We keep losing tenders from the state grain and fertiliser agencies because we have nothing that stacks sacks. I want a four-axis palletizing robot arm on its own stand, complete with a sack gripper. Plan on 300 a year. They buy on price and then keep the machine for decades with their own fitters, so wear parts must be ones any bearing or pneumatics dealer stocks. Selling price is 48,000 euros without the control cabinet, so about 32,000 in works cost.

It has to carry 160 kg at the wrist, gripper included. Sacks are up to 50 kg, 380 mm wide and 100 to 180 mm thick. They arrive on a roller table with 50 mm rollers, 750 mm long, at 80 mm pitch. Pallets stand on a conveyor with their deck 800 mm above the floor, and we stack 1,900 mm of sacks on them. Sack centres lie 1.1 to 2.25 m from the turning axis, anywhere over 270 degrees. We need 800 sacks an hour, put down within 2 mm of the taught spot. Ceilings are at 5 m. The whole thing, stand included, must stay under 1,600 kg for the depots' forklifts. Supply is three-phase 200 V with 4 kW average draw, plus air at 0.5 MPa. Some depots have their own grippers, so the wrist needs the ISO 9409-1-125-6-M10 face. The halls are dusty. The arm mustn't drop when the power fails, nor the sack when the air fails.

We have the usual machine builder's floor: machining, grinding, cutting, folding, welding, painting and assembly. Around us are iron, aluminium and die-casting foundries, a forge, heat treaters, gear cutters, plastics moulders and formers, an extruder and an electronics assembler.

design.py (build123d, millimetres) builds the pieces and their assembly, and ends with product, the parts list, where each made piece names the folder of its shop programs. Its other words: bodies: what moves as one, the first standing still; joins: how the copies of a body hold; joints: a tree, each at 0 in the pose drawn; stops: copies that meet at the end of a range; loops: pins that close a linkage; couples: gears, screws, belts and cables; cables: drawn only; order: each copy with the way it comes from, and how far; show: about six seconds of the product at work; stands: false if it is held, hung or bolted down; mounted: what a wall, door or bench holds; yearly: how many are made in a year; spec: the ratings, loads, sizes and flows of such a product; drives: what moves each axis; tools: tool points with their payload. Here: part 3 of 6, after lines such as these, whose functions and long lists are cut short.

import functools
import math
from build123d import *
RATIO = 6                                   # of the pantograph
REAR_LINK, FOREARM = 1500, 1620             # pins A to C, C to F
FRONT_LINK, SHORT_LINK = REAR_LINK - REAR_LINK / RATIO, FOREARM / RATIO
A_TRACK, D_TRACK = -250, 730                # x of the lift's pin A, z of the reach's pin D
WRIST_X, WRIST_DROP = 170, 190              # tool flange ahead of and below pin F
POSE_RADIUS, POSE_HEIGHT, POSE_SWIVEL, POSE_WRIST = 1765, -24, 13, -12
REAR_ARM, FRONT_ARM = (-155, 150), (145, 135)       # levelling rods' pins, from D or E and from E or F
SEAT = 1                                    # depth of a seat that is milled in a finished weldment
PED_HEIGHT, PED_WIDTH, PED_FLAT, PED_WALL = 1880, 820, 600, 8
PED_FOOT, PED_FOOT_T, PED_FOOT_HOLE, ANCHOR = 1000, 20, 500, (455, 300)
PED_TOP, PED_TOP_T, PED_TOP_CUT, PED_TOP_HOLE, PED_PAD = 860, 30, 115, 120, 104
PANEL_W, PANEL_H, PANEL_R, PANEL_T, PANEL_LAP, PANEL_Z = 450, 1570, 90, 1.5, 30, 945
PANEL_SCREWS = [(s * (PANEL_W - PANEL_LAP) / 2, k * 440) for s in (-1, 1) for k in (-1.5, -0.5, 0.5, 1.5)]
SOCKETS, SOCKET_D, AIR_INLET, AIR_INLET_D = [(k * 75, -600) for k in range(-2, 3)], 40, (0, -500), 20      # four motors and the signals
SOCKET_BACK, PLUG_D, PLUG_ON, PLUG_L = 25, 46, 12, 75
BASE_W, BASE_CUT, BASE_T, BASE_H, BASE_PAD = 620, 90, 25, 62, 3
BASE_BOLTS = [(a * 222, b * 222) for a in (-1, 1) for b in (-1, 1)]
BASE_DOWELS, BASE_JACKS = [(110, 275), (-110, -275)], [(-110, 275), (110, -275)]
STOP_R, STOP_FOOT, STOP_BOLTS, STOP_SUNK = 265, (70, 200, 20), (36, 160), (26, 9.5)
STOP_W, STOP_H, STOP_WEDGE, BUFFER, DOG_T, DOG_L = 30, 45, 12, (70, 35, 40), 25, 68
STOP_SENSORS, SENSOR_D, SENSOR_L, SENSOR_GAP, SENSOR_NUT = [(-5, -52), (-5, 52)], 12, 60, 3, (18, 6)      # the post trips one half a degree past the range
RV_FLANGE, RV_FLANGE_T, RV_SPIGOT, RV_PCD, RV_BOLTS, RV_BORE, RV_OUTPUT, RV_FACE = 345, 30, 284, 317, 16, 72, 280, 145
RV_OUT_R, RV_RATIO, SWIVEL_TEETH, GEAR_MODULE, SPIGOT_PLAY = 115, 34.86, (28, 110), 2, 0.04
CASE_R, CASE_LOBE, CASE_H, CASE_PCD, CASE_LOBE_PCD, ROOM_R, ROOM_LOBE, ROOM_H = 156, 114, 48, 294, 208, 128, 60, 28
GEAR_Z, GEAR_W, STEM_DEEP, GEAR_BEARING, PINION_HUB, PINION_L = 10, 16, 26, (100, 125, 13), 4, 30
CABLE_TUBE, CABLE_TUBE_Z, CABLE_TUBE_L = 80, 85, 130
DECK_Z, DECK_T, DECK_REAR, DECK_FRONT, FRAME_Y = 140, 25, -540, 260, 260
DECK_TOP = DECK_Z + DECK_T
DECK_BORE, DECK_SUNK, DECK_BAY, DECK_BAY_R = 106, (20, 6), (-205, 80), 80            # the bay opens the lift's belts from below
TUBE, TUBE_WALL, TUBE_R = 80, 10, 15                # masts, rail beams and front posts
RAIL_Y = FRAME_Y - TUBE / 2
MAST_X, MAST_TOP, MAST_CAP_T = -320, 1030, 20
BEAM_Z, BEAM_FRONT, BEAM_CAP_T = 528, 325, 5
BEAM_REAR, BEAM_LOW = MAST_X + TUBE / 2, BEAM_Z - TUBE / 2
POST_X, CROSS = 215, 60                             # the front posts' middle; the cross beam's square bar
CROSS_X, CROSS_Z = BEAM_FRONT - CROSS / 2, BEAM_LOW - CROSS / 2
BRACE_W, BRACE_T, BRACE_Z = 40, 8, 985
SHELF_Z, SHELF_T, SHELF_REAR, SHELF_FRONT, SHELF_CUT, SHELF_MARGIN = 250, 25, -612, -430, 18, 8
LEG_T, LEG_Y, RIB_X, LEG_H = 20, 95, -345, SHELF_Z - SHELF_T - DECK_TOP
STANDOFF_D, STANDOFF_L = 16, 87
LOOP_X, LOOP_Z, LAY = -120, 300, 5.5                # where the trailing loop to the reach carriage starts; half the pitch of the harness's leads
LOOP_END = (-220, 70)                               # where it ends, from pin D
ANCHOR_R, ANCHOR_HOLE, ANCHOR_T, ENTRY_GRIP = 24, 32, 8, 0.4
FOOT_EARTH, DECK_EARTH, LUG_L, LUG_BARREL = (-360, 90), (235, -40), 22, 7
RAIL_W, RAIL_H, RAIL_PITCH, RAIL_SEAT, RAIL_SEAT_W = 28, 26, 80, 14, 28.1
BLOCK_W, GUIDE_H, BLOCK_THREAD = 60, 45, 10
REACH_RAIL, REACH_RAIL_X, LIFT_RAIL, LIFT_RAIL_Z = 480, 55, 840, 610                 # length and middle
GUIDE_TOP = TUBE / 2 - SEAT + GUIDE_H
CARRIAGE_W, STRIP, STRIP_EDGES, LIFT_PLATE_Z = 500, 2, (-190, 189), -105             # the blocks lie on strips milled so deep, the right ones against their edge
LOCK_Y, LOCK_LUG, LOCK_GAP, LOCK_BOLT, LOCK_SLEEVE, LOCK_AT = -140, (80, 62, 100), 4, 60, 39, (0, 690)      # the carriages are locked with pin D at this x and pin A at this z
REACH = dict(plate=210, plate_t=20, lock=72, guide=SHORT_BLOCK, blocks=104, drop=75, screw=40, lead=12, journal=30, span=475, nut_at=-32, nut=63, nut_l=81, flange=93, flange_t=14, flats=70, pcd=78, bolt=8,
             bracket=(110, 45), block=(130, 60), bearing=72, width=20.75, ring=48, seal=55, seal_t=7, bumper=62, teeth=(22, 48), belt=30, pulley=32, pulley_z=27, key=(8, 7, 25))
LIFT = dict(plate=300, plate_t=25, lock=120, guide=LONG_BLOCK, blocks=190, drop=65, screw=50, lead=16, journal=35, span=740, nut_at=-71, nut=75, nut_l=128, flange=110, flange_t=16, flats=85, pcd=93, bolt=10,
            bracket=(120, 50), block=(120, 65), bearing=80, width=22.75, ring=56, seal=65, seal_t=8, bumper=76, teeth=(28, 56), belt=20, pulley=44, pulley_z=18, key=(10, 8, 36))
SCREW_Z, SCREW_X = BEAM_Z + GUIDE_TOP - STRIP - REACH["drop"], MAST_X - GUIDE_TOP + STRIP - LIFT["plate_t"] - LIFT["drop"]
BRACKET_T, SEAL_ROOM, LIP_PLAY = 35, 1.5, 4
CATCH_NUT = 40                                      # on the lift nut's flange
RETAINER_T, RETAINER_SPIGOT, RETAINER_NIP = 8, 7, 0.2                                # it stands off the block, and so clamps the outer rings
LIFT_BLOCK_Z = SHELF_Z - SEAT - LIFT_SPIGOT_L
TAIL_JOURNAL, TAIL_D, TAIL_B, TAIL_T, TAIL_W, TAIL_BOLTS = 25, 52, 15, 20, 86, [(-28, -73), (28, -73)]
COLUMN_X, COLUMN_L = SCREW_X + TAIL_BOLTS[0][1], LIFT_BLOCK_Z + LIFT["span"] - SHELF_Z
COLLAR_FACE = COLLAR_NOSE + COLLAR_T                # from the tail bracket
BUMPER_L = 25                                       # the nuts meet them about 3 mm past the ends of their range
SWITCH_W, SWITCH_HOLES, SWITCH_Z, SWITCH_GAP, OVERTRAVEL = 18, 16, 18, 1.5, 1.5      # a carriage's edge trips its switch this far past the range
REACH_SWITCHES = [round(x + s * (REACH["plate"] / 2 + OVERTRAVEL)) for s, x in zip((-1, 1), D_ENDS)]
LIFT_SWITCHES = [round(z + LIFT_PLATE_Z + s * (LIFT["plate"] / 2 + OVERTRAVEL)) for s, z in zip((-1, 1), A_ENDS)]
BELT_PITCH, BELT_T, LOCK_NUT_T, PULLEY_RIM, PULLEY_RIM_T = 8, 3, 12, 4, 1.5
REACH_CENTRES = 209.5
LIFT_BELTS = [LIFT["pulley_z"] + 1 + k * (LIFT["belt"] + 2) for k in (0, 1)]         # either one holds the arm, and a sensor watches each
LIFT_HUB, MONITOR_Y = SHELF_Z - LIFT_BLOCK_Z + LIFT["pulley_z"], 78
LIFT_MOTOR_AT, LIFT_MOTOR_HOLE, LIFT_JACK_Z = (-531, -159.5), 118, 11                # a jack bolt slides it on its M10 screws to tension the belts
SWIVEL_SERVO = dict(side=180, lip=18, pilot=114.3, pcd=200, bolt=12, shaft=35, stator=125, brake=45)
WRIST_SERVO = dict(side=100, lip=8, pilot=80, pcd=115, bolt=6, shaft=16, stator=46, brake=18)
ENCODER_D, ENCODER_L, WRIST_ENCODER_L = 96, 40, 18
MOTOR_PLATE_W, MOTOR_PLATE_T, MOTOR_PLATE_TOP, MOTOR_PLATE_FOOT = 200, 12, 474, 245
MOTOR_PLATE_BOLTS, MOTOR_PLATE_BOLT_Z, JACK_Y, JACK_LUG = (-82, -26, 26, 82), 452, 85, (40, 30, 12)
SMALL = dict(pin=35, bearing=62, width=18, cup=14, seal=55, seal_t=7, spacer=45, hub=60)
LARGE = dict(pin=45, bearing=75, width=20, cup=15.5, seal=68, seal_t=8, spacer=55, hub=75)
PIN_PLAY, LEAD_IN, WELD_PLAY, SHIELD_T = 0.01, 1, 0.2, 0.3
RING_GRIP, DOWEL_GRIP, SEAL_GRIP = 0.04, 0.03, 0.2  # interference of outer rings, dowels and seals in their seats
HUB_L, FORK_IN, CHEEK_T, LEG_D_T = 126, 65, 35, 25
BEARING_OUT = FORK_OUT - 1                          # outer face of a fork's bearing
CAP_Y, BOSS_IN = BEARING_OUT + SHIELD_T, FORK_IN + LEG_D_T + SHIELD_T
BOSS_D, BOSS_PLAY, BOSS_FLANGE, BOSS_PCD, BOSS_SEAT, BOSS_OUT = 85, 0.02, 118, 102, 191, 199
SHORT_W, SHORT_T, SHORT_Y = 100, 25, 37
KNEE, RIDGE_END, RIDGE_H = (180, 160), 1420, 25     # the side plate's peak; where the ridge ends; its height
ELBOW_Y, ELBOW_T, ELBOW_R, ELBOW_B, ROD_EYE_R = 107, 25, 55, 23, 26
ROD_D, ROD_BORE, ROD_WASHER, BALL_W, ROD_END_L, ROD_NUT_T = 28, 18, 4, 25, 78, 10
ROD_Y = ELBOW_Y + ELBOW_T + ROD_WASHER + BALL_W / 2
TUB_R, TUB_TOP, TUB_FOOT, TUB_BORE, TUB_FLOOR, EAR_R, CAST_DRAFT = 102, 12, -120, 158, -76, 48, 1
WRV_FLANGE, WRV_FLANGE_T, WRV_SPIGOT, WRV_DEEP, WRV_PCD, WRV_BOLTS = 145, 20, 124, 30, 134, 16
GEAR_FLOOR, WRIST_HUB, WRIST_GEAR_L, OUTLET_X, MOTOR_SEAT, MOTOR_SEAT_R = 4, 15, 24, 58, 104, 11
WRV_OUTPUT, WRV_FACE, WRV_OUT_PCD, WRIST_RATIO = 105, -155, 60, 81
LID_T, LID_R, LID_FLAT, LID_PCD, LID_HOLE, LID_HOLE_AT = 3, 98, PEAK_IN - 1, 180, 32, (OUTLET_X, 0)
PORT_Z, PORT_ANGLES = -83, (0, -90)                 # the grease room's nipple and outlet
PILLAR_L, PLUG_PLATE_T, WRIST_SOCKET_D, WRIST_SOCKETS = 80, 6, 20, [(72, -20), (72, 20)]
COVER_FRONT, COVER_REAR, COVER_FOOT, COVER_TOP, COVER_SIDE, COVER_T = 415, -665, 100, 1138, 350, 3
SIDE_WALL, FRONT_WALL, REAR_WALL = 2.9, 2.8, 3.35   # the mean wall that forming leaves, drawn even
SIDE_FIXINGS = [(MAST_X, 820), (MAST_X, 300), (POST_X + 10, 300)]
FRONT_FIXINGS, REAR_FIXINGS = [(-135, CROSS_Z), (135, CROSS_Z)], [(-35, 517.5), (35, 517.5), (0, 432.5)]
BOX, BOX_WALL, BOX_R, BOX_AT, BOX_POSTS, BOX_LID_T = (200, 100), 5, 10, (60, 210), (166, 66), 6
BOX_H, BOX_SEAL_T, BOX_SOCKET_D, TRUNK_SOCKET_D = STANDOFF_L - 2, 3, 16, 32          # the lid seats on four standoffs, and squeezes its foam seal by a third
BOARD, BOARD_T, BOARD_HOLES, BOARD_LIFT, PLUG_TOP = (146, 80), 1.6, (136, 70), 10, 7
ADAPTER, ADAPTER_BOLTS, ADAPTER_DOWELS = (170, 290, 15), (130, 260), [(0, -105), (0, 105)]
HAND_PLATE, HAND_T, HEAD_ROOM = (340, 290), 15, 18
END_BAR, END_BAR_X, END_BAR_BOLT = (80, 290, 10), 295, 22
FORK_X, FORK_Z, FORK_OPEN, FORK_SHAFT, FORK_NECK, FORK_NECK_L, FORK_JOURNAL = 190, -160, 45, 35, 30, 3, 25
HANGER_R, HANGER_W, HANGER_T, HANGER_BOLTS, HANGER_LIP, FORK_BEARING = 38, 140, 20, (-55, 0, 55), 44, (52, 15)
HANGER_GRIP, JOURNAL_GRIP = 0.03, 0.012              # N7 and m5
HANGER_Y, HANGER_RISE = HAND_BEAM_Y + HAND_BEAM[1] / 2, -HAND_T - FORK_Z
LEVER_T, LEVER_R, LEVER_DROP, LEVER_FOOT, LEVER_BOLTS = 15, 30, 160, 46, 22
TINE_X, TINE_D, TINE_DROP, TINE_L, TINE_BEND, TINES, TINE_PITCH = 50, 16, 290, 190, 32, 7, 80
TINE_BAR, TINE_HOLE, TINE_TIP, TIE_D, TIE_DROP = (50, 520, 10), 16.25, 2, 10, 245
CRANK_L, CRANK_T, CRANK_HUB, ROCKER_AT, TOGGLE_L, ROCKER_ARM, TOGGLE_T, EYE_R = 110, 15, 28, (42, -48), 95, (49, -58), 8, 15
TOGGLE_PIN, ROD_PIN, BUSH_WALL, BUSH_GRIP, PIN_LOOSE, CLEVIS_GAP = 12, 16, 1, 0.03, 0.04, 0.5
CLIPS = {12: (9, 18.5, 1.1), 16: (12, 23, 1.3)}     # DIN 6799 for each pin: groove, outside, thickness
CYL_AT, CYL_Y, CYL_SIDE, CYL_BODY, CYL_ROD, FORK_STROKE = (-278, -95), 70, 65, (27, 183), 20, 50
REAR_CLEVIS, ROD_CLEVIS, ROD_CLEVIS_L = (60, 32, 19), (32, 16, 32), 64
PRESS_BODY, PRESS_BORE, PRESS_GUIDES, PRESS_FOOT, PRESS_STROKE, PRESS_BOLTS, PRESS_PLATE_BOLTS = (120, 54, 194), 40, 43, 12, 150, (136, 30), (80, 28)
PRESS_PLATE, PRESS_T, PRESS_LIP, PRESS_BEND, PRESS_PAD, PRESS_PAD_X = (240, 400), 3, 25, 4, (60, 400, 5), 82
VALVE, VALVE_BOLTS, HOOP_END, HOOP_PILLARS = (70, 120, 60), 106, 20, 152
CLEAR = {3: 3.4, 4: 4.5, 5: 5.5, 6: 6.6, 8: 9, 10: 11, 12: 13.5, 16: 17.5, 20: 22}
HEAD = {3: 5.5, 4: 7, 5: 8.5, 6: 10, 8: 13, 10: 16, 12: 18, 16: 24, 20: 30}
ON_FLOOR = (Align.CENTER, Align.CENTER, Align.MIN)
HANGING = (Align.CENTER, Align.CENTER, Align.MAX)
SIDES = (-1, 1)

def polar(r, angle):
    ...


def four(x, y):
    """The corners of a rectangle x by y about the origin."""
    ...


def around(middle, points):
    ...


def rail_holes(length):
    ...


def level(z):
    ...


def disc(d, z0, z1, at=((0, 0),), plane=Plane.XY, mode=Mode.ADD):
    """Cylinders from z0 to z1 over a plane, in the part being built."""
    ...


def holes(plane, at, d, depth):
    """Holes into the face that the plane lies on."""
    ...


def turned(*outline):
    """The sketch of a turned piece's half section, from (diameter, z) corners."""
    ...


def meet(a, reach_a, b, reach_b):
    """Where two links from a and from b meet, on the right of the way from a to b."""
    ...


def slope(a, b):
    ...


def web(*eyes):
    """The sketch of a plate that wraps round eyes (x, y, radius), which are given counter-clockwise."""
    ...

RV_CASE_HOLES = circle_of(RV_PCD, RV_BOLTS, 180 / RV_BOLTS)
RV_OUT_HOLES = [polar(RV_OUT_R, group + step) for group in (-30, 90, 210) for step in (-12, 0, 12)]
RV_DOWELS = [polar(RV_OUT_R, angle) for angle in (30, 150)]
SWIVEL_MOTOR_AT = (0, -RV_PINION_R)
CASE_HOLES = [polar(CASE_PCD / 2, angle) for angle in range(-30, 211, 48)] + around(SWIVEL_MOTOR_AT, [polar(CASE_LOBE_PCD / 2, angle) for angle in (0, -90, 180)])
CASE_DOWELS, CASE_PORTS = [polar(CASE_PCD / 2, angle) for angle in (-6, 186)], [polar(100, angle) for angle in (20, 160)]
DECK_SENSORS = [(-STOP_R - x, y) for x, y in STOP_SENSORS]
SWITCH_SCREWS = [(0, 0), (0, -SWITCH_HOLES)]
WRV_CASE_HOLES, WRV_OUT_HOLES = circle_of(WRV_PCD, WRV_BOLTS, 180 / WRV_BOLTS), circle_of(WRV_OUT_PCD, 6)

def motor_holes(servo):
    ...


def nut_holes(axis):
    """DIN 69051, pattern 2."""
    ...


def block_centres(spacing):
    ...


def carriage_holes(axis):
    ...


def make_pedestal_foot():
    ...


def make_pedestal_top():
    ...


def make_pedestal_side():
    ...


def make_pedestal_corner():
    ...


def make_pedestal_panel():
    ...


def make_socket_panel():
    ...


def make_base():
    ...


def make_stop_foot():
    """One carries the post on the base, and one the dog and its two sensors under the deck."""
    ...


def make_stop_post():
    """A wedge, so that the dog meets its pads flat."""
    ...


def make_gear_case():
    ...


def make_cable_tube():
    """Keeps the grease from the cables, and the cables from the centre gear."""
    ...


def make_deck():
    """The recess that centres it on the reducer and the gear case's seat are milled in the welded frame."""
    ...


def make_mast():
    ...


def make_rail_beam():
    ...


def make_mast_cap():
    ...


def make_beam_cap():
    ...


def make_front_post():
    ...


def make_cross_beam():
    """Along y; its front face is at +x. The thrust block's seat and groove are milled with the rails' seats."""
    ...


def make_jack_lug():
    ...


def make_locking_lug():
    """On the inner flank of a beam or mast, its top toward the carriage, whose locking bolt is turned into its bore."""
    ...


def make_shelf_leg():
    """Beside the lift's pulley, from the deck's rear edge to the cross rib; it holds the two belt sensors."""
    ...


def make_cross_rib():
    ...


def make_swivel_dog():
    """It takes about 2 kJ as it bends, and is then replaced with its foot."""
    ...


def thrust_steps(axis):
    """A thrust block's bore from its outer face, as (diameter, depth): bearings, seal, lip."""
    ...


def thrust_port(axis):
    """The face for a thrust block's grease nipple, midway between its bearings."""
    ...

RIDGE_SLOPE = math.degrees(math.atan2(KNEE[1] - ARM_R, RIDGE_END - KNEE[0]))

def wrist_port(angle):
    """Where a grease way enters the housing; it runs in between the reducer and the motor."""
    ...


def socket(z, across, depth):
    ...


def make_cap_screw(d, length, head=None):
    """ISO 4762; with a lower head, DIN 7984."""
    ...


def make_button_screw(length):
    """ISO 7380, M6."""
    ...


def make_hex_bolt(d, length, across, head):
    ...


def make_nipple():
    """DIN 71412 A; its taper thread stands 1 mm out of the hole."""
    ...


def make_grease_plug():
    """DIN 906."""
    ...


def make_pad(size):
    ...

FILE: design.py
def make_box_seal():
    with BuildPart() as strip:
        with BuildSketch():
            RectangleRounded(*BOX, BOX_R)
            offset(amount=-BOX_WALL, mode=Mode.SUBTRACT)
        extrude(amount=BOX_SEAL_T)
    return strip.part


def make_barrel_sensor():
    """M12 x 1; it looks down from z = 0."""
    with BuildPart() as sensor:
        disc(SENSOR_D, 0, SENSOR_L)
        chamfer(sensor.edges().filter_by(GeomType.CIRCLE), 0.5)
    return sensor.part


@functools.cache
def make_hex_nut(d, across, height):
    with BuildPart() as nut:
        extrude(socket(0, across, 0), height)
        holes(level(height), [(0, 0)], d, height)
    return nut.part


@functools.cache
def make_stop_nut(d, across):
    """ISO 7040."""
    with BuildPart() as nut:
        add(make_hex_nut(d, across, 0.9 * d))
        revolve(turned((d, 0.9 * d), (0.94 * across, 0.9 * d), (0.8 * across, 1.2 * d), (d, 1.2 * d)), Axis.Z)
    return nut.part


@functools.cache
def make_ring(outside, bore, length):
    """Washers, bearing rings, seals and buffers."""
    with BuildPart() as ring:
        disc(outside, 0, length)
        holes(level(length), [(0, 0)], bore, length)
    return ring.part


@functools.cache
def make_dowel(d, length):
    with BuildPart() as dowel:
        disc(d, 0, length)
        chamfer(dowel.edges().filter_by(GeomType.CIRCLE), 1)
    return dowel.part


def make_cone(size):
    """A tapered roller bearing's inner ring with its rollers; z points out of the fork."""
    face, width = size["spacer"] + 2, size["width"]
    with BuildPart() as cone:
        revolve(turned((size["pin"], 0), (face, 0), (face + 8, width), (size["pin"], width)), Axis.Z)
    return cone.part


def make_cup(size):
    face, width = size["spacer"] + 2.1, size["cup"]
    with BuildPart() as cup:
        revolve(turned((face, 0), (size["bearing"], 0), (size["bearing"], width), (face + 8 * width / size["width"], width)), Axis.Z)
    return cup.part


def make_seal(size):
    # Its lip is 1 mm smaller than the spacer, and is drawn stretched over it
    return make_ring(size["seal"] + SEAL_GRIP, size["spacer"], size["seal_t"])


def make_shield(size):
    # A sprung steel ring, clamped with the cone, whose dished rim laps the cup's face; drawn flat
    return make_ring(size["bearing"] - 1, size["pin"], SHIELD_T)


def make_eye_bolt():
    """DIN 580, M12."""
    with BuildPart() as eye:
        disc(30, 0, 10)
        disc(12, -20, 0)
        with Locations(Pos(0, 0, 26.5) * Rot(0, 90, 0)):
            Torus(20.5, 6)
    return eye.part


def make_swivel_case():
    """z = 0 is the flange's underside."""
    spigot = RV_SPIGOT - SPIGOT_PLAY
    with BuildPart() as case:
        revolve(turned((260, -45), (spigot - 2, -45), (spigot, -44), (spigot, 0), (RV_FLANGE, 0), (RV_FLANGE, RV_FLANGE_T), (RV_SPIGOT + 8, RV_FLANGE_T),
                       (RV_SPIGOT + 8, 40), (260, 40), (260, -15), (240, -15), (240, -30), (260, -30)), Axis.Z)
        holes(level(RV_FLANGE_T), RV_CASE_HOLES, CLEAR[12], RV_FLANGE_T)
    return case.part


def make_swivel_output():
    top, output = RV_FACE - BASE_H, RV_OUTPUT - SPIGOT_PLAY
    with BuildPart() as carrier:
        revolve(turned((RV_BORE, -45), (259.9, -45), (259.9, -30.05), (239.9, -30.05), (239.9, -14.95), (259.9, -14.95), (259.9, 40.05), (output, 40.05),
                       (output, top), (RV_BORE, top)), Axis.Z)
        holes(level(top), RV_OUT_HOLES, 12, 26)
        holes(level(top), RV_DOWELS, 10, 16)
        holes(level(top), [(0, 0)], GEAR_BEARING[0] + 0.1, STEM_DEEP)
        holes(level(top), [(0, 0)], CABLE_TUBE, RV_FACE - CABLE_TUBE_Z)
    return carrier.part


def make_centre_gear():
    """Drawn at its pitch circle, from the gear case's underside; its stem drives the reducer's spur gears."""
    stem, bore, rim, foot = GEAR_BEARING[0], CABLE_TUBE + 2, GEAR_MODULE * SWIVEL_TEETH[1] - 0.1, RV_FACE - STEM_DEEP - DECK_TOP + SEAT + 0.05
    with BuildPart() as gear:
        revolve(turned((bore, foot), (stem, foot), (stem, GEAR_Z), (rim, GEAR_Z), (rim, GEAR_Z + GEAR_W), (stem + 8, GEAR_Z + GEAR_W), (stem + 8, ROOM_H),
                       (stem + JOURNAL_GRIP, ROOM_H), (stem + JOURNAL_GRIP, ROOM_H + GEAR_BEARING[2]), (bore, ROOM_H + GEAR_BEARING[2])), Axis.Z)
    return gear.part


def make_input_gear(d, length, servo, screw):
    """A reducer's input gear, keyed and screwed onto the motor's shaft; z = 0 is its end toward the motor."""
    with BuildPart() as gear:
        disc(d, 0, length + GEAR_FLOOR)
        holes(level(length), [(0, 0)], servo["shaft"], length)
        holes(level(length + GEAR_FLOOR), [(0, 0)], CLEAR[screw], GEAR_FLOOR)
        add(keyway(servo["shaft"], 0, length), mode=Mode.SUBTRACT)
    return gear.part


def keyway(shaft, z0, z1):
    """A parallel key to DIN 6885, standing 3 mm proud of its shaft."""
    with BuildPart() as key:
        with Locations((0, 0, z0)):
            Box(shaft / 2 + 3, 5 if shaft < 20 else 8 if shaft < 32 else 10, z1 - z0, align=(Align.MIN, Align.CENTER, Align.MIN))
    return key.part


def make_wrist_case():
    """z = 0 is the flange's face against the housing."""
    spigot = WRV_SPIGOT - SPIGOT_PLAY
    with BuildPart() as case:
        revolve(turned((96, WRV_DEEP), (spigot - 2, WRV_DEEP), (spigot, WRV_DEEP - 1), (spigot, 0), (WRV_FLANGE, 0), (WRV_FLANGE, -WRV_FLANGE_T), (120, -WRV_FLANGE_T),
                       (120, -30), (96, -30), (96, -15), (108, -15), (108, 15), (96, 15)), Axis.Z)
        holes(Plane.XY, WRV_CASE_HOLES, CLEAR[6], WRV_FLANGE_T)
    return case.part


def make_wrist_output():
    face = WRV_FACE - TUB_FOOT
    with BuildPart() as output:
        revolve(turned((30.1, WRV_DEEP), (95.9, WRV_DEEP), (95.9, 14.95), (107.9, 14.95), (107.9, -14.95), (95.9, -14.95), (95.9, -31), (WRV_OUTPUT, -31), (WRV_OUTPUT, face),
                       (29.95, face), (29.95, face - 4), (0, face - 4), (0, -7), (30.1, -7)), Axis.Z)
        disc(8, face, face + 18, WRV_OUT_HOLES, mode=Mode.SUBTRACT)
    return output.part


def make_servo_stator(servo):
    """Flange and wound frame; z = 0 is the flange's face, and the shaft points up."""
    side, lip, length, rotor = servo["side"], servo["lip"], servo["stator"], servo["side"] * 0.45
    with BuildPart() as stator:
        with BuildSketch() as flange:
            Rectangle(side, side)
            flange_corner = side / math.sqrt(2) - servo["pcd"] / 2 - HEAD[servo["bolt"]] / 2 - 4
            chamfer(flange.vertices(), round(flange_corner * math.sqrt(2)))
        extrude(amount=-lip)
        with BuildSketch(level(-lip)):
            RegularPolygon(min(side, servo["pcd"] - HEAD[servo["bolt"]] - 5) / 2, 8, major_radius=False, rotation=22.5)
        extrude(amount=lip - length)
        disc(servo["pilot"], 0, 3)
        holes(Plane.XY, motor_holes(servo), CLEAR[servo["bolt"]], lip)
        holes(level(3), [(0, 0)], servo["shaft"] + 6.06, length + 3)
        holes(level(-lip - 4), [(0, 0)], rotor + 1, length - lip - 12)
        if servo is not WRIST_SERVO:
            disc(30, side / 2 - 10, side / 2 + 25, [(0, 25 - length)], Plane.XZ)  # power socket
        else:
            with Locations((OUTLET_X, 0, -lip - 20)):
                Box(24, 24, 20)  # lead outlet
    return stator.part


def make_servo_rotor(servo, hub, shaft):
    """The magnet rotor; its keyed shaft is ordered to length, with a shoulder at z = hub."""
    length, journal = servo["stator"], servo["shaft"] + 6
    with BuildPart() as rotor:
        disc(journal, -length - servo["brake"], hub)
        disc(servo["side"] * 0.45, 8.05 - length, -servo["lip"] - 4.05)
        disc(servo["shaft"], hub, shaft)
        add(keyway(servo["shaft"], hub + 2, shaft - 2))
        holes(level(shaft), [(0, 0)], 5 if servo is WRIST_SERVO else 8, 20)
    return rotor.part


def make_servo_brake(servo):
    with BuildPart() as brake:
        top = -servo["stator"]
        disc(servo["pcd"] - HEAD[servo["bolt"]] - 8, top - servo["brake"], top)
        holes(level(top), [(0, 0)], servo["shaft"] + 7, servo["brake"])
    return brake.part


def make_servo_encoder(servo, length):
    top = -servo["stator"] - servo["brake"]
    with BuildPart() as encoder:
        disc(ENCODER_D if servo is not WRIST_SERVO else 76, top - length, top)
        chamfer(encoder.edges().sort_by(Axis.Z)[0], 4)
        holes(level(top), [(0, 0)], servo["shaft"] + 7, 6)
        if servo is not WRIST_SERVO:
            disc(22, ENCODER_D / 2 - 5, ENCODER_D / 2 + 22, [(0, top - length / 2)], Plane.XZ)  # signal socket
        else:
            with Locations((OUTLET_X + 6, -1, top)):
                Box(30, 12, 10, align=Align.MAX)  # lead outlet
    return encoder.part


def make_rail(length):
    with BuildPart() as rail:
        Box(length, RAIL_W, RAIL_H, align=ON_FLOOR)
        with Locations(*[(0, s * RAIL_W / 2, 13) for s in SIDES]):
            Box(length, 8, 8, mode=Mode.SUBTRACT)
        at = [(x, 0) for x in rail_holes(length)]
        holes(level(RAIL_H), at, CLEAR[8], RAIL_H)
        holes(level(RAIL_H), at, 14, RAIL_H - RAIL_SEAT)
    return rail.part


def make_guide_block(guide):
    """z = 0 is the rail's foot."""
    length = guide["length"]
    with BuildPart() as block:
        with Locations((0, 0, GUIDE_H)):
            Box(length - 26, BLOCK_W, GUIDE_H - 7, align=HANGING)
        with Locations((0, 0, GUIDE_H - 2)):
            Box(length, BLOCK_W - 2, GUIDE_H - 9, align=HANGING)  # end caps with wipers
        Box(length, RAIL_W + 0.1, RAIL_H + 0.05, align=ON_FLOOR, mode=Mode.SUBTRACT)
        with Locations(*[(0, s * (RAIL_W / 2 - 1), 13) for s in SIDES]):
            Box(length, 5.9, 7.9)
        holes(level(GUIDE_H), four(*guide["holes"]), 8, BLOCK_THREAD)
        with Locations(Plane((length / 2 - 1, 0, GUIDE_H - 10), z_dir=(1, 0, 0))):
            add(make_nipple())
    return block.part


def make_ball_screw(axis):
    """With its ends machined: a keyed journal and thread at the pulley, a journal and thread at the tail."""
    shoulder, nut, tail = -thrust_steps(axis)[0][1], axis["pulley_z"] + axis["pulley"], COLLAR_FACE - axis["span"]
    with BuildPart() as screw:
        disc(axis["screw"], tail, shoulder)
        disc(TAIL_JOURNAL, -axis["span"] - TAIL_B - LOCK_NUT_T - 3, tail)
        disc(axis["journal"], shoulder, nut + LOCK_NUT_T + 3)
        add(make_screw_key(axis), mode=Mode.SUBTRACT)
    return screw.part


def make_screw_key(axis):
    """DIN 6885, where it lies on the screw."""
    wide, high, length = axis["key"]
    with BuildPart() as key:
        with BuildSketch(Plane.YZ.offset(axis["journal"] / 2 + 3 - high)):
            with Locations((0, axis["pulley_z"] + axis["pulley"] / 2 - 1)):
                SlotOverall(length, wide, rotation=90)
        extrude(amount=high)
    return key.part


def make_ball_nut(axis):
    """z = 0 is the flange's free face."""
    with BuildPart() as nut:
        with BuildSketch():
            Circle(axis["flange"] / 2)
            Rectangle(axis["flange"] + 2, axis["flats"], mode=Mode.INTERSECT)
        extrude(amount=axis["flange_t"])
        disc(axis["nut"] - 0.03, axis["flange_t"], axis["nut_l"])
        holes(level(axis["nut_l"]), [(0, 0)], axis["screw"] + 0.06, axis["nut_l"])
        holes(level(axis["flange_t"]), nut_holes(axis), CLEAR[axis["bolt"]], axis["flange_t"])
        with Locations(Plane((axis["flange"] / 2 - 2, 0, axis["flange_t"] / 2), z_dir=(1, 0, 0))):
            add(make_nipple())
    return nut.part


def make_catch_nut():
    """Lies on the lift nut's flange at z = 0. Its ridge runs clear in the balls' groove, and is left out."""
    with BuildPart() as nut:
        with BuildSketch():
            Circle(LIFT["flange"] / 2)
            Rectangle(LIFT["flange"] + 2, LIFT["flats"], mode=Mode.INTERSECT)
        extrude(amount=-CATCH_NUT)
        holes(Plane.XY, [(0, 0)], LIFT["screw"] + 1, CATCH_NUT)
        holes(Plane.XY, nut_holes(LIFT), CLEAR[LIFT["bolt"]], CATCH_NUT)
    return nut.part


def make_lock_nut(d):
    """A slotted bearing nut with a nylon insert; it bears on the narrow face at z = 0."""
    with BuildPart() as nut:
        revolve(turned((d, 0), (d + 8, 0), (d + 16, 2), (d + 16, LOCK_NUT_T), (d, LOCK_NUT_T)), Axis.Z)
        with PolarLocations(d / 2 + 8, 4):
            Box(4, 5, LOCK_NUT_T, align=ON_FLOOR, mode=Mode.SUBTRACT)
    return nut.part


def pulley_r(teeth):
    """Over the teeth, which lie 0.69 under the pitch line."""
    return teeth * BELT_PITCH / math.pi / 2 - 0.69


def make_pulley(teeth, bore, width, rims=()):
    """rims: the ends, 0 or 1, that have a flange to keep the belt on."""
    with BuildPart() as pulley:
        with BuildSketch():
            Circle(pulley_r(teeth))
            with PolarLocations(pulley_r(teeth) - 0.8, teeth):
                Circle(2.6, mode=Mode.SUBTRACT)
            Circle(bore / 2, mode=Mode.SUBTRACT)
        extrude(amount=width)
        add(keyway(bore, 0, width), mode=Mode.SUBTRACT)
        for end in rims:
            with BuildSketch(level(width if end else -PULLEY_RIM_T)):
                Circle(pulley_r(teeth) + PULLEY_RIM)
                Circle(pulley_r(teeth) - 4.5, mode=Mode.SUBTRACT)
            extrude(amount=PULLEY_RIM_T)
    return pulley.part


def make_belt(axis, centres):
    """From the screw's pulley at the origin to the motor's along x."""
    # Only its back is drawn, without the teeth
    small, large = map(pulley_r, axis["teeth"])
    with BuildPart() as belt:
        extrude(web((0, 0, large + BELT_T), (centres, 0, small + BELT_T)), axis["belt"])
        extrude(web((0, 0, large), (centres, 0, small)), axis["belt"], mode=Mode.SUBTRACT)
    return belt.part


def make_limit_switch():
    """Inductive; z = 0 lies on the tube, and y points to the carriage."""
    with BuildPart() as switch:
        with Locations((0, -SWITCH_HOLES - 8)):
            Box(SWITCH_W, GUIDE_TOP - STRIP - SWITCH_GAP - SWITCH_Z + SWITCH_HOLES + 8, 16, align=(Align.CENTER, Align.MIN, Align.MIN))
        holes(level(16), SWITCH_SCREWS, CLEAR[4], 16)
    return switch.part


def make_rod_end():
    """ISO 12240-4, series K, 20 mm with a male M20 x 1.5 shank along x."""
    with BuildPart() as eye:
        disc(50, -9, 9)
        disc(20, 21, ROD_END_L, plane=Plane.YZ)
        Sphere(17.5, mode=Mode.SUBTRACT)
    return eye.part


def make_rod_ball():
    with BuildPart() as ball:
        Sphere(17.47)
        Box(40, 40, BALL_W, mode=Mode.INTERSECT)
        disc(20, -BALL_W, BALL_W, mode=Mode.SUBTRACT)
    return ball.part


def make_twin_clamp(d, off):
    """A band round the rod and one round the harness beside it."""
    with BuildPart() as clamp:
        with BuildSketch():
            Circle(ROD_D / 2 + 1.5)
            Rectangle(off, 8, align=(Align.MIN, Align.CENTER))
            with Locations((off, 0)):
                Circle(d / 2 + 2)
                Circle(d / 2 + 0.5, mode=Mode.SUBTRACT)
            Circle(ROD_D / 2, mode=Mode.SUBTRACT)
        extrude(amount=12)
    return clamp.part


def make_panel_socket(d, passage=0):
    """A keyed bulkhead socket, threaded behind its flange."""
    with BuildPart() as receptacle:
        disc(d + 14, 0, 5)
        disc(d, -SOCKET_BACK, 24)
        holes(level(24), [(0, 0)], d - 8, 16)
        with Locations((d / 2 - 4, 0, 8)):
            Box(4, 3, 16, align=ON_FLOOR)
        if passage:
            holes(level(8), [(0, 0)], passage, 33)
    return receptacle.part


def make_port(d):
    """A sealed, keyed socket that is screwed into a plate from the front."""
    with BuildPart() as receptacle:
        extrude(socket(0, d + 3, 0), 4)
        disc(d, -8, 0)
        disc(d - 4, 4, 14)
        with Locations((d / 2 - 3, 0, 8)):
            Box(2, 2, 6, align=ON_FLOOR, mode=Mode.SUBTRACT)
    return receptacle.part


def make_harness_plug():
    """With its backshell; z = 0 is its mouth."""
    with BuildPart() as plug:
        revolve(turned((SOCKET_D, 0), (PLUG_D, 0), (PLUG_D, 25), (SOCKET_D, 27), (SOCKET_D, PLUG_L - 20), (30, PLUG_L - 15), (30, PLUG_L), (0, PLUG_L), (0, PLUG_ON + 1), (SOCKET_D, PLUG_ON + 1)), Axis.Z)
    return plug.part


def make_grommet():
    with BuildPart() as grommet:
        revolve(turned((26, -2), (LID_HOLE + 4, -2), (LID_HOLE + 4, 0), (LID_HOLE, 0), (LID_HOLE, LID_T), (LID_HOLE + 4, LID_T), (LID_HOLE + 4, LID_T + 2), (26, LID_T + 2)), Axis.Z)
    return grommet.part


def make_cable_entry(hole, leads):
    """A split rubber bush that grips each lead (x, y, diameter); z = 0 is the underside of its flange."""
    with BuildPart() as entry:
        disc(hole + 8, 0, 3)
        disc(hole + ENTRY_GRIP, -ANCHOR_T, 0)
        for x, y, d in leads:
            holes(level(3), [(x, y)], d, ANCHOR_T + 3)
    return entry.part


def make_earth_lug():
    """A crimped ring terminal; its barrel points along x."""
    with BuildPart() as lug:
        disc(12, 0, 1)
        Box(LUG_L - 10, LUG_BARREL, 1, align=(Align.MIN, Align.CENTER, Align.MIN))
        disc(LUG_BARREL, 10, LUG_L, [(0, LUG_BARREL / 2 + 0.2)], Plane.YZ)
        holes(level(1), [(0, 0)], 6.4, 1)
    return lug.part


def clevis(size, pin, nose, back):
    """A fork round a pin at the origin, whose axis is y; it reaches from its nose to its back along x."""
    wide, slot, floor = size
    high = 2 * pin
    with BuildPart() as fork:
        with Locations(((nose + back) / 2, 0, 0)):
            Box(abs(back - nose), wide, high)
        Box(2 * floor, slot, high, mode=Mode.SUBTRACT)
        disc(pin, -wide, wide, plane=Plane.XZ, mode=Mode.SUBTRACT)
    return fork.part


def make_cylinder_barrel():
    """With its rear clevis at the origin."""
    with BuildPart() as barrel:
        with BuildSketch(Plane.YZ.offset(CYL_BODY[0])):
            RectangleRounded(CYL_SIDE, CYL_SIDE, 8)
        extrude(amount=CYL_BODY[1] - CYL_BODY[0])
        add(clevis(REAR_CLEVIS, TOGGLE_PIN, -13, CYL_BODY[0] + 1))
        disc(40, CYL_BODY[1], CYL_BODY[1] + 25, plane=Plane.YZ)
        disc(50, 70, 90 + FORK_STROKE, plane=Plane.YZ, mode=Mode.SUBTRACT)
        disc(CYL_ROD + 0.06, 80, CYL_L, plane=Plane.YZ, mode=Mode.SUBTRACT)
    return barrel.part


def make_cylinder_rod():
    """Piston, rod, lock nut and fork end, drawn right in."""
    with BuildPart() as rod:
        with Locations((CYL_L, 0, 0)):
            add(clevis(ROD_CLEVIS, ROD_PIN, 19, -ROD_CLEVIS_L))
        extrude(Plane.YZ * socket(CYL_L - ROD_CLEVIS_L, 24, 8), 8)
        disc(49.94, 70, 90, plane=Plane.YZ)
        disc(CYL_ROD, 90, CYL_L - ROD_CLEVIS_L, plane=Plane.YZ)
    return rod.part


def make_press_body():
    """A guided cylinder; it hangs from its head flange."""
    length = PRESS_BODY[2]
    with BuildPart() as body:
        Box(*PRESS_BODY, align=HANGING)
        Box(PRESS_BOLTS[0] + 18, PRESS_BODY[1], PRESS_FOOT, align=HANGING)
        holes(Plane.XY, four(*PRESS_BOLTS), CLEAR[8], PRESS_FOOT)
        holes(level(-14), [(0, 0)], PRESS_BORE, PRESS_STROKE + 15)
        holes(level(-14), [(0, 0)], 16.06, length)
        holes(level(-6), [(s * PRESS_GUIDES, 0) for s in SIDES], 16.06, length)
    return body.part


def make_press_slide():
    low = -PRESS_BODY[2] - 2
    with BuildPart() as slide:
        with Locations((0, 0, low)):
            Box(118, 44, 12, align=HANGING)
        disc(PRESS_BORE - 0.06, -29, -14)
        disc(16, low, -29)
        disc(16, low, -8, [(s * PRESS_GUIDES, 0) for s in SIDES])
        holes(level(low), four(*PRESS_PLATE_BOLTS), 6, 12)
    return slide.part


def make_valve_block():
    """A manifold with three solenoid valves."""
    with BuildPart() as valves:
        Box(VALVE[0], VALVE[1], 25, align=ON_FLOOR)
        with Locations(*[(0, k * 30, 25) for k in (-1, 0, 1)]):
            Box(VALVE[0] + 20, 26, VALVE[2] - 25, align=ON_FLOOR)
        holes(level(25), [(0, s * VALVE_BOLTS / 2) for s in SIDES], CLEAR[5], 25)
    return valves.part

def pins(radius, height):
    """Pins A to F for the tool flange at that radius and height."""
    f = Vector(radius - WRIST_X, 0, PED_HEIGHT + height + WRIST_DROP)
    a = Vector(A_TRACK, 0, (RATIO * (PED_HEIGHT + D_TRACK) - f.Z) / (RATIO - 1))
    span = (f - a).length
    rise = math.atan2((f - a).Z, (f - a).X) + math.acos((REAR_LINK ** 2 + span ** 2 - FOREARM ** 2) / (2 * REAR_LINK * span))
    c = a + Vector(math.cos(rise), 0, math.sin(rise)) * REAR_LINK
    return a, a + (c - a) / RATIO, c, a + (f - a) / RATIO, c + (f - c) / RATIO, f


def along(start, end):
    """x from start toward end, in the arm's plane."""
    return Pos(start) * Rot(0, -math.degrees(math.atan2((end - start).Z, (end - start).X)), 0)


def out(s, y):
    """At y on the side s, with z pointing away from the arm's plane."""
    return Pos(0, s * y, 0) * Rot(-90 * s, 0, 0)


def facing(origin, x, z):
    return Plane(origin, x_dir=x, z_dir=z).location


def on(place, points, z=0, down=False):
    """Places for screws at points of a face; down: their heads lie on its underside."""
    return [place * Pos(x, y, z) * Rot(180 * down, 0, 0) for x, y in points]


def both(places, y):
    return [place * out(s, y) for place in places for s in SIDES]


def in_toggle(start, end):
    """x from start toward end, in the plane of each fork's toggle."""
    return [half * Pos(start[0], CYL_Y, start[1]) * Rot(0, -slope(start, end), 0) for half in HALVES]


def pinned(grip, *points):
    """Places for clevis pins at points of each toggle, with their heads toward the gripper's middle."""
    return [half * Pos(x, CYL_Y, z) * out(-1, grip / 2) * Rot(0, 0, 90) for half in HALVES for x, z in points]


def clipped(d, grip, pins):
    return [place * Pos(0, 0, -grip - 0.225 - CLIPS[d][2]) for place in pins]


def guide_blocks(table, axis):
    """With their nipples outward."""
    return [table * Pos(x, y, -GUIDE_H) * Rot(0, 0, 180 * (x < 0)) for x, y in block_centres(axis["blocks"])]


def thrust_rings(drive, axis):
    return [drive * Pos(0, 0, -RETAINER_SPIGOT - k * axis["width"]) for k in (2, 1)]


def thrust_seals(drive, axis):
    """In the block and in the retainer."""
    return [drive * Pos(0, 0, z) for z in (-thrust_steps(axis)[1][1], SEAL_ROOM - RETAINER_SPIGOT)]


def bumpers(drive, axis):
    """On the block and on the collar."""
    return [drive * Pos(0, 0, z) for z in (-axis["block"][1] - BUMPER_L, COLLAR_FACE - axis["span"])]


A, B, C, D, E, F = pins(POSE_RADIUS, POSE_HEIGHT)
REAR_OFF, FRONT_OFF = Vector(REAR_ARM[0], ROD_Y, REAR_ARM[1]), Vector(FRONT_ARM[0], ROD_Y, FRONT_ARM[1])
FLIP, FLAT = Rot(180, 0, 0), Rot(90, 0, 0)

PEDESTAL = Rot(0, 0, -POSE_SWIVEL)
BASE = PEDESTAL * Pos(0, 0, PED_HEIGHT)
WALLS = [PEDESTAL * Rot(0, 0, 90 * k) * Pos(0, PED_WALL - PED_WIDTH / 2, PANEL_Z) * FLAT for k in range(4)]
CORNERS = [PEDESTAL * Rot(0, 0, 45 + 90 * k) * Pos(0, (PED_WALL - (PED_WIDTH + PED_FLAT) / 2) / math.sqrt(2), PED_FOOT_T) * FLAT for k in range(4)]
PANELS = [wall * Pos(0, 0, PED_WALL) for wall in WALLS]
HARNESS_PLUGS = on(PANELS[3], SOCKETS, PANEL_T - SOCKET_BACK + PLUG_ON, down=True)

BODY = Pos(0, 0, PED_HEIGHT)
STOPS = [BASE * Pos(STOP_R, 0, BASE_T + BASE_PAD), BODY * Pos(-STOP_R, 0, DECK_Z) * Rot(0, 180, 0)]
STOP_PADS = [STOPS[0] * Pos(0, s * STOP_W / 2, STOP_FOOT[2] + 2) * Rot(0, 0, s * STOP_WEDGE) * Pos(0, s * BUFFER[1] / 2) for s in SIDES]
SWIVEL_SENSORS = on(BODY, DECK_SENSORS, BASE_T + BASE_PAD + STOP_FOOT[2] + STOP_H + SENSOR_GAP)
MONITORS = [BODY * Pos(SCREW_X, 0, LIFT_BLOCK_Z - z - LIFT["belt"] / 2) * out(1, MONITOR_Y) for z in LIFT_BELTS]
GEAR_CASE = BODY * Pos(0, 0, DECK_TOP - SEAT)
MASTS = [BODY * facing((MAST_X, s * RAIL_Y, DECK_TOP), (0, 0, 1), (-1, 0, 0)) for s in SIDES]
BEAMS = [BODY * Pos(BEAM_REAR, s * RAIL_Y, BEAM_Z) for s in SIDES]
BRACE = along(Vector(MAST_X, 0, PED_HEIGHT + BRACE_Z), Vector(CROSS_X, 0, PED_HEIGHT + CROSS_Z))
STANDOFFS = [BODY * Pos(x, 0, z) * out(s, FRAME_Y) for s in SIDES for x, z in SIDE_FIXINGS] \
    + [BODY * facing((BEAM_FRONT, y, z), (0, 1, 0), (1, 0, 0)) for y, z in FRONT_FIXINGS] \
    + [BODY * facing((COVER_REAR + COVER_T + STANDOFF_L, y, z), (0, 1, 0), (-1, 0, 0)) for y, z in REAR_FIXINGS]
COVER_FIXINGS = [standoff * Pos(0, 0, STANDOFF_L + wall)
                 for standoff, wall in zip(STANDOFFS, [SIDE_WALL] * 2 * len(SIDE_FIXINGS) + [FRONT_WALL] * len(FRONT_FIXINGS) + [REAR_WALL] * len(REAR_FIXINGS))]
REACH_RAILS = [beam * Pos(REACH_RAIL_X - BEAM_REAR, 0, TUBE / 2 - SEAT) for beam in BEAMS]
LIFT_RAILS = [mast * Pos(LIFT_RAIL_Z - DECK_TOP, 0, TUBE / 2 - SEAT) for mast in MASTS]
SWITCHES = [BEAMS[1] * Pos(x - BEAM_REAR, -TUBE / 2, SWITCH_Z) * FLAT for x in REACH_SWITCHES] + [MASTS[1] * Pos(z - DECK_TOP, -TUBE / 2, SWITCH_Z) * FLAT for z in LIFT_SWITCHES]
REACH_TABLE = Pos(D.X, 0, PED_HEIGHT + BEAM_Z + GUIDE_TOP)
LIFT_TABLE = facing((MAST_X - GUIDE_TOP, 0, A.Z + LIFT_PLATE_Z), (0, 0, 1), (-1, 0, 0))
REACH_HOLES, LIFT_HOLES = (on(table, carriage_holes(axis), axis["plate_t"] - STRIP) for table, axis in ((REACH_TABLE, REACH), (LIFT_TABLE, LIFT)))
REACH_DRIVE = BODY * facing((BEAM_FRONT, 0, SCREW_Z), (0, 1, 0), (1, 0, 0))
LIFT_DRIVE = BODY * facing((SCREW_X, 0, LIFT_BLOCK_Z), (0, 1, 0), (0, 0, -1))
DRIVES = ((REACH_DRIVE, REACH), (LIFT_DRIVE, LIFT))
LOCKS = [REACH_TABLE * Pos(REACH["lock"], LOCK_Y, 0), LIFT_TABLE * Pos(LIFT["lock"], LOCK_Y, 0)]
LOCK_LUGS = [BEAMS[0] * Pos(LOCK_AT[0] + REACH["lock"] - BEAM_REAR, TUBE / 2, GUIDE_TOP - STRIP - LOCK_GAP),
             MASTS[0] * Pos(LOCK_AT[1] + LIFT_PLATE_Z + LIFT["lock"] - DECK_TOP, TUBE / 2, GUIDE_TOP - STRIP - LOCK_GAP)]
NUTS = [REACH_DRIVE * Pos(0, 0, D.X + REACH["nut_at"] - BEAM_FRONT), LIFT_DRIVE * Pos(0, 0, PED_HEIGHT + LIFT_BLOCK_Z - A.Z - LIFT["nut_at"])]
TAILS = [drive * Pos(0, 0, -axis["span"] - TAIL_T) for drive, axis in DRIVES]
LIFT_OFFSET = (LIFT_MOTOR_AT[1], LIFT_MOTOR_AT[0] - SCREW_X)
MOTOR_PLATE = REACH_DRIVE * Pos(0, -REACH_CENTRES)
SWIVEL_MOTOR = GEAR_CASE * Pos(*SWIVEL_MOTOR_AT, CASE_H) * Rot(0, 0, 90) * FLIP
REACH_MOTOR, LIFT_MOTOR = MOTOR_PLATE * Rot(0, 0, 90), LIFT_DRIVE * Pos(*LIFT_OFFSET, LIFT_BLOCK_Z - SHELF_Z) * Rot(0, 0, -90)
SHAFT_ENDS = [REACH_MOTOR * Pos(0, 0, REACH["pulley_z"] + REACH["pulley"]), LIFT_MOTOR * Pos(0, 0, LIFT_HUB + LIFT["pulley"])]
JACKS = [BODY * Pos(BEAM_FRONT + MOTOR_PLATE_T / 2, s * JACK_Y, BEAM_LOW) for s in SIDES]
LIFT_JACK = BODY * Pos(COLUMN_X, 0, SHELF_Z + LIFT_JACK_Z)
EARTHS = [PEDESTAL * Pos(*FOOT_EARTH, PED_FOOT_T), BODY * Pos(*DECK_EARTH, DECK_TOP) * Rot(0, 0, 180)]
LOOP_ANCHORS = [BODY * facing((LOOP_X + 5, ROD_Y, LOOP_Z), (0, 0, -1), (1, 0, 0)), Pos(D) * Pos(LOOP_END[0], ROD_Y, LOOP_END[1] - ANCHOR_T / 2)]
BOX_FLOOR = BODY * Pos(*BOX_AT, DECK_TOP)
JUNCTION, BOX_TOP = BOX_FLOOR * Pos(0, 0, BOARD_LIFT), BOX_FLOOR * Pos(0, 0, STANDOFF_L + BOX_LID_T)

REAR, FRONT, SHORT, ARM = along(A, C), along(D, E), along(D, B), along(C, F)
RODS = [along(D + REAR_OFF, E + REAR_OFF), along(E + FRONT_OFF, F + FRONT_OFF)]
ROD_LENGTHS = (FRONT_LINK, FOREARM - SHORT_LINK)
ROD_ENDS = [end * Rot(-90, 0, 0) for rod, length in zip(RODS, ROD_LENGTHS) for end in (rod, rod * Pos(length, 0, 0) * Rot(0, 180, 0))]
SMALL_PIVOTS, LARGE_PIVOTS = [Pos(B), Pos(C), Pos(F)], [Pos(A), Pos(E)]
SMALL_BEARINGS = both(SMALL_PIVOTS, BEARING_OUT - SMALL["width"])
OUTER_BEARINGS = both(LARGE_PIVOTS, BEARING_OUT - LARGE["width"]) + both([Pos(D)], FORK_IN + LEG_D_T - LARGE["width"])
LARGE_BEARINGS = OUTER_BEARINGS + both([Pos(D)], SHORT_Y + SHORT_T - LARGE["width"])
SMALL_CAPS, TAIL_CAPS = both([Pos(B), Pos(F)], CAP_Y), both([Pos(C)], CAP_Y)
CARRIAGE_CAPS, REACH_CAPS = both([Pos(A)], CAP_Y), both([Pos(D)], BOSS_OUT)
ELBOW_CAPS = [Pos(E) * out(-1, CAP_Y), Pos(E) * out(1, ELBOW_Y + ELBOW_T)]
RIDGE = ARM * Pos(KNEE[0], 0, KNEE[1]) * Rot(0, RIDGE_SLOPE, 0)
CLAMP = Rot(0, 90, 0) * Rot(0, 0, 180)              # on a rod, with the harness on its upper side

WRIST = Pos(F) * Pos(WRIST_X, 0, 0)
WRIST_MOTOR = WRIST * Pos(0, 0, TUB_FLOOR) * FLIP
WRIST_PORTS = [Pos(F) * wrist_port(angle).offset(-2).location for angle in PORT_ANGLES]
PLUG_PLATE = WRIST * Pos(0, 0, TUB_TOP + LID_T + PILLAR_L + PLUG_PLATE_T)      # its upper face
HAND = WRIST * Pos(0, 0, -WRIST_DROP) * Rot(0, 0, POSE_WRIST)
GRIP = HAND * Pos(0, 0, -ADAPTER[2])
HALVES = [GRIP, GRIP * Rot(0, 0, 180)]
FORKS = [half * Pos(FORK_X, 0, FORK_Z) * Rot(0, -FORK_OPEN, 0) for half in HALVES]
HANGERS = [half * Pos(FORK_X, 0, FORK_Z) * Rot(0, 0, turn) * Pos(0, HANGER_Y + HANGER_T, 0) * FLAT for half in HALVES for turn in (180, 0)]
CRANK_EYE = around((FORK_X, FORK_Z), [polar(CRANK_L, 90 + FORK_OPEN / 2)])[0]
TOGGLE_KNEE = meet(ROCKER_AT, TOGGLE_L, CRANK_EYE, TOGGLE_L)
PISTON_EYE = around(ROCKER_AT, [polar(ROCKER_ARM[0], slope(ROCKER_AT, TOGGLE_KNEE) + ROCKER_ARM[1])])[0]
CYL_L = math.dist(CYL_AT, PISTON_EYE)
CYLINDERS, ROCKERS, TOGGLES = in_toggle(CYL_AT, PISTON_EYE), in_toggle(ROCKER_AT, TOGGLE_KNEE), in_toggle(TOGGLE_KNEE, CRANK_EYE)
CYL_LUGS = [half * Pos(CYL_AT[0], CYL_Y, CYL_AT[1]) for half in HALVES]
ROCKER_GRIP, LINK_GRIP = (CRANK_T + 2 * (CLEVIS_GAP + cheek) for cheek in (CRANK_T, TOGGLE_T))
REAR_PINS, ROCKER_PINS, LINK_PINS, ROD_PINS = pinned(REAR_CLEVIS[0], CYL_AT), pinned(ROCKER_GRIP, ROCKER_AT), pinned(LINK_GRIP, TOGGLE_KNEE, CRANK_EYE), pinned(ROD_CLEVIS[0], PISTON_EYE)
TINE_BARS = [fork * Pos(TINE_X, 0, -LEVER_DROP - TINE_BAR[2]) for fork in FORKS]
END_BARS = [half * Pos(END_BAR_X, 0, -HAND_T) for half in HALVES]
HOSE_BRACKET = END_BARS[0] * Pos(HOOP_END, 0, END_BAR[2] + PILLAR_L + PLUG_PLATE_T)      # its upper face
PRESS = GRIP * Pos(0, 0, -HAND_T)
PRESS_FACE = PRESS * Pos(0, 0, -PRESS_BODY[2] - 14 - PRESS_T)

if __name__ == "__main__":
    def copies(piece, places):
        return [place * piece for place in places]

    assembly = Compound(children=[
        PEDESTAL * make_pedestal_foot(),  # Pedestal foot-1
        *copies(make_pedestal_side(), WALLS),  # Pedestal side
        *copies(make_pedestal_corner(), CORNERS),  # Pedestal corner
        BASE * Pos(0, 0, SEAT - PED_TOP_T) * make_pedestal_top(),  # Pedestal top-1
        *copies(make_pedestal_panel(), PANELS[:3]),  # Pedestal panel
        PANELS[3] * make_socket_panel(),  # Socket panel-1
        *copies(make_button_screw(10), [p for panel in PANELS for p in on(panel, PANEL_SCREWS, PANEL_T)]),  # Panel screw
        *copies(make_panel_socket(SOCKET_D), on(PANELS[3], SOCKETS[:4], PANEL_T)),  # Power socket
        *copies(make_panel_socket(SOCKET_D), on(PANELS[3], SOCKETS[4:], PANEL_T)),  # Signal socket
        *copies(make_hex_nut(SOCKET_D, 50, 8), on(PANELS[3], SOCKETS, down=True)),  # Socket nut
        *copies(make_harness_plug(), HARNESS_PLUGS),  # Harness plug
        *copies(make_panel_socket(AIR_INLET_D, 8), on(PANELS[3], [AIR_INLET], PANEL_T)),  # Air inlet
        *copies(make_hex_nut(AIR_INLET_D, 30, ROD_NUT_T), on(PANELS[3], [AIR_INLET], down=True)),  # Air inlet nut
        BASE * make_base(),  # Base-1
        *copies(make_dowel(16, 50), on(BASE, BASE_DOWELS, BASE_T - 50)),  # Base dowel
        *copies(make_hex_bolt(20, 55, 30, 12.5), on(BASE, BASE_BOLTS, BASE_T + BASE_PAD)),  # Base bolt
        *copies(make_stop_foot(), STOPS),  # Stop foot
        STOPS[0] * Pos(0, 0, STOP_FOOT[2]) * make_stop_post(),  # Stop post-1
        *copies(make_pad(BUFFER), STOP_PADS),  # Swivel buffer
        *copies(make_cap_screw(16, 35, 9), [p for stop in STOPS for p in on(stop, four(*STOP_BOLTS), STOP_FOOT[2] - STOP_SUNK[1])]),  # Buffer screw
        BASE * Pos(0, 0, BASE_H) * make_swivel_case(),  # Swivel reducer case-1
        *copies(make_cap_screw(12, 50), on(BASE, RV_CASE_HOLES, BASE_H + RV_FLANGE_T)),  # Swivel case screw
        BODY * Pos(0, 0, BASE_H) * make_swivel_output(),  # Swivel reducer output-1
        BODY * Pos(0, 0, CABLE_TUBE_Z) * make_cable_tube(),  # Cable tube-1
        GEAR_CASE * make_centre_gear(),  # Centre gear-1
        GEAR_CASE * Pos(0, 0, ROOM_H) * make_ring(112, GEAR_BEARING[0], GEAR_BEARING[2]),  # Gear inner ring-1
        GEAR_CASE * Pos(0, 0, ROOM_H) * make_ring(GEAR_BEARING[1], 112.1, GEAR_BEARING[2]),  # Gear outer ring-1
        GEAR_CASE * make_gear_case(),  # Gear case-1
        *copies(make_dowel(8, 30), on(GEAR_CASE, CASE_DOWELS, -15)),  # Gear case dowel
        *copies(make_cap_screw(8, 65), on(GEAR_CASE, CASE_HOLES, CASE_H)),  # Gear case screw
        *copies(make_nipple(), on(GEAR_CASE, CASE_PORTS[:1], CASE_H) + [drive * thrust_port(axis).location for drive, axis in DRIVES] + WRIST_PORTS[:1]),  # Grease nipple
        *copies(make_grease_plug(), on(GEAR_CASE, CASE_PORTS[1:], CASE_H) + WRIST_PORTS[1:]),  # Grease plug
        SWIVEL_MOTOR * make_servo_stator(SWIVEL_SERVO),  # Swivel stator-1
        SWIVEL_MOTOR * make_servo_rotor(SWIVEL_SERVO, PINION_HUB, PINION_HUB + PINION_L - 1),  # Swivel rotor-1
        SWIVEL_MOTOR * make_servo_brake(SWIVEL_SERVO),  # Swivel brake-1
        SWIVEL_MOTOR * make_servo_encoder(SWIVEL_SERVO, ENCODER_L),  # Swivel encoder-1
        *copies(make_cap_screw(12, 35), on(SWIVEL_MOTOR, motor_holes(SWIVEL_SERVO), -SWIVEL_SERVO["lip"], down=True)),  # Swivel motor screw
        SWIVEL_MOTOR * Pos(0, 0, PINION_HUB) * make_input_gear(GEAR_MODULE * SWIVEL_TEETH[0] - 0.1, PINION_L, SWIVEL_SERVO, 8),  # Swivel input gear-1
        SWIVEL_MOTOR * Pos(0, 0, PINION_HUB + PINION_L + GEAR_FLOOR) * make_cap_screw(8, 20),  # Swivel gear screw-1
        *copies(make_dowel(10, 32), on(GEAR_CASE, RV_DOWELS, -32)),  # Deck dowel
        *copies(make_cap_screw(12, 35), on(BODY, RV_OUT_HOLES, DECK_TOP - DECK_SUNK[1])),  # Deck screw

        BODY * Pos(0, 0, DECK_Z) * make_deck(),  # Deck-1
        STOPS[1] * Pos(0, 0, STOP_FOOT[2]) * make_swivel_dog(),  # Swivel dog-1
        *copies(make_barrel_sensor(), SWIVEL_SENSORS),  # Swivel sensor
        *copies(make_barrel_sensor(), MONITORS),  # Belt sensor
        *copies(make_hex_nut(SENSOR_D, *SENSOR_NUT), on(BODY, DECK_SENSORS, DECK_Z - STOP_FOOT[2], down=True) + [sensor * Pos(0, 0, LEG_Y + LEG_T / 2 - MONITOR_Y) for sensor in MONITORS]),  # Sensor nut
        *copies(make_mast(), MASTS),  # Mast
        *copies(make_mast_cap(), [BODY * Pos(MAST_X, s * RAIL_Y, MAST_TOP) for s in SIDES]),  # Mast cap
        *copies(make_front_post(), [BODY * facing((POST_X, s * RAIL_Y, DECK_TOP), (0, 0, 1), (-1, 0, 0)) for s in SIDES]),  # Front post
        *copies(make_rail_beam(), BEAMS),  # Rail beam
        *copies(make_beam_cap(), [BODY * facing((BEAM_FRONT - BEAM_CAP_T, s * RAIL_Y, BEAM_Z), (0, 1, 0), (1, 0, 0)) for s in SIDES]),  # Beam cap
        BODY * Pos(CROSS_X, 0, CROSS_Z) * make_cross_beam(),  # Cross beam-1
        *copies(make_jack_lug(), JACKS),  # Jack lug
        *copies(make_locking_lug(), LOCK_LUGS),  # Locking lug
        BODY * Pos(DECK_REAR, LEG_Y, DECK_TOP) * FLAT * make_shelf_leg(),  # Shelf leg-1
        BODY * Pos(RIB_X, 0, DECK_TOP) * make_cross_rib(),  # Cross rib-1
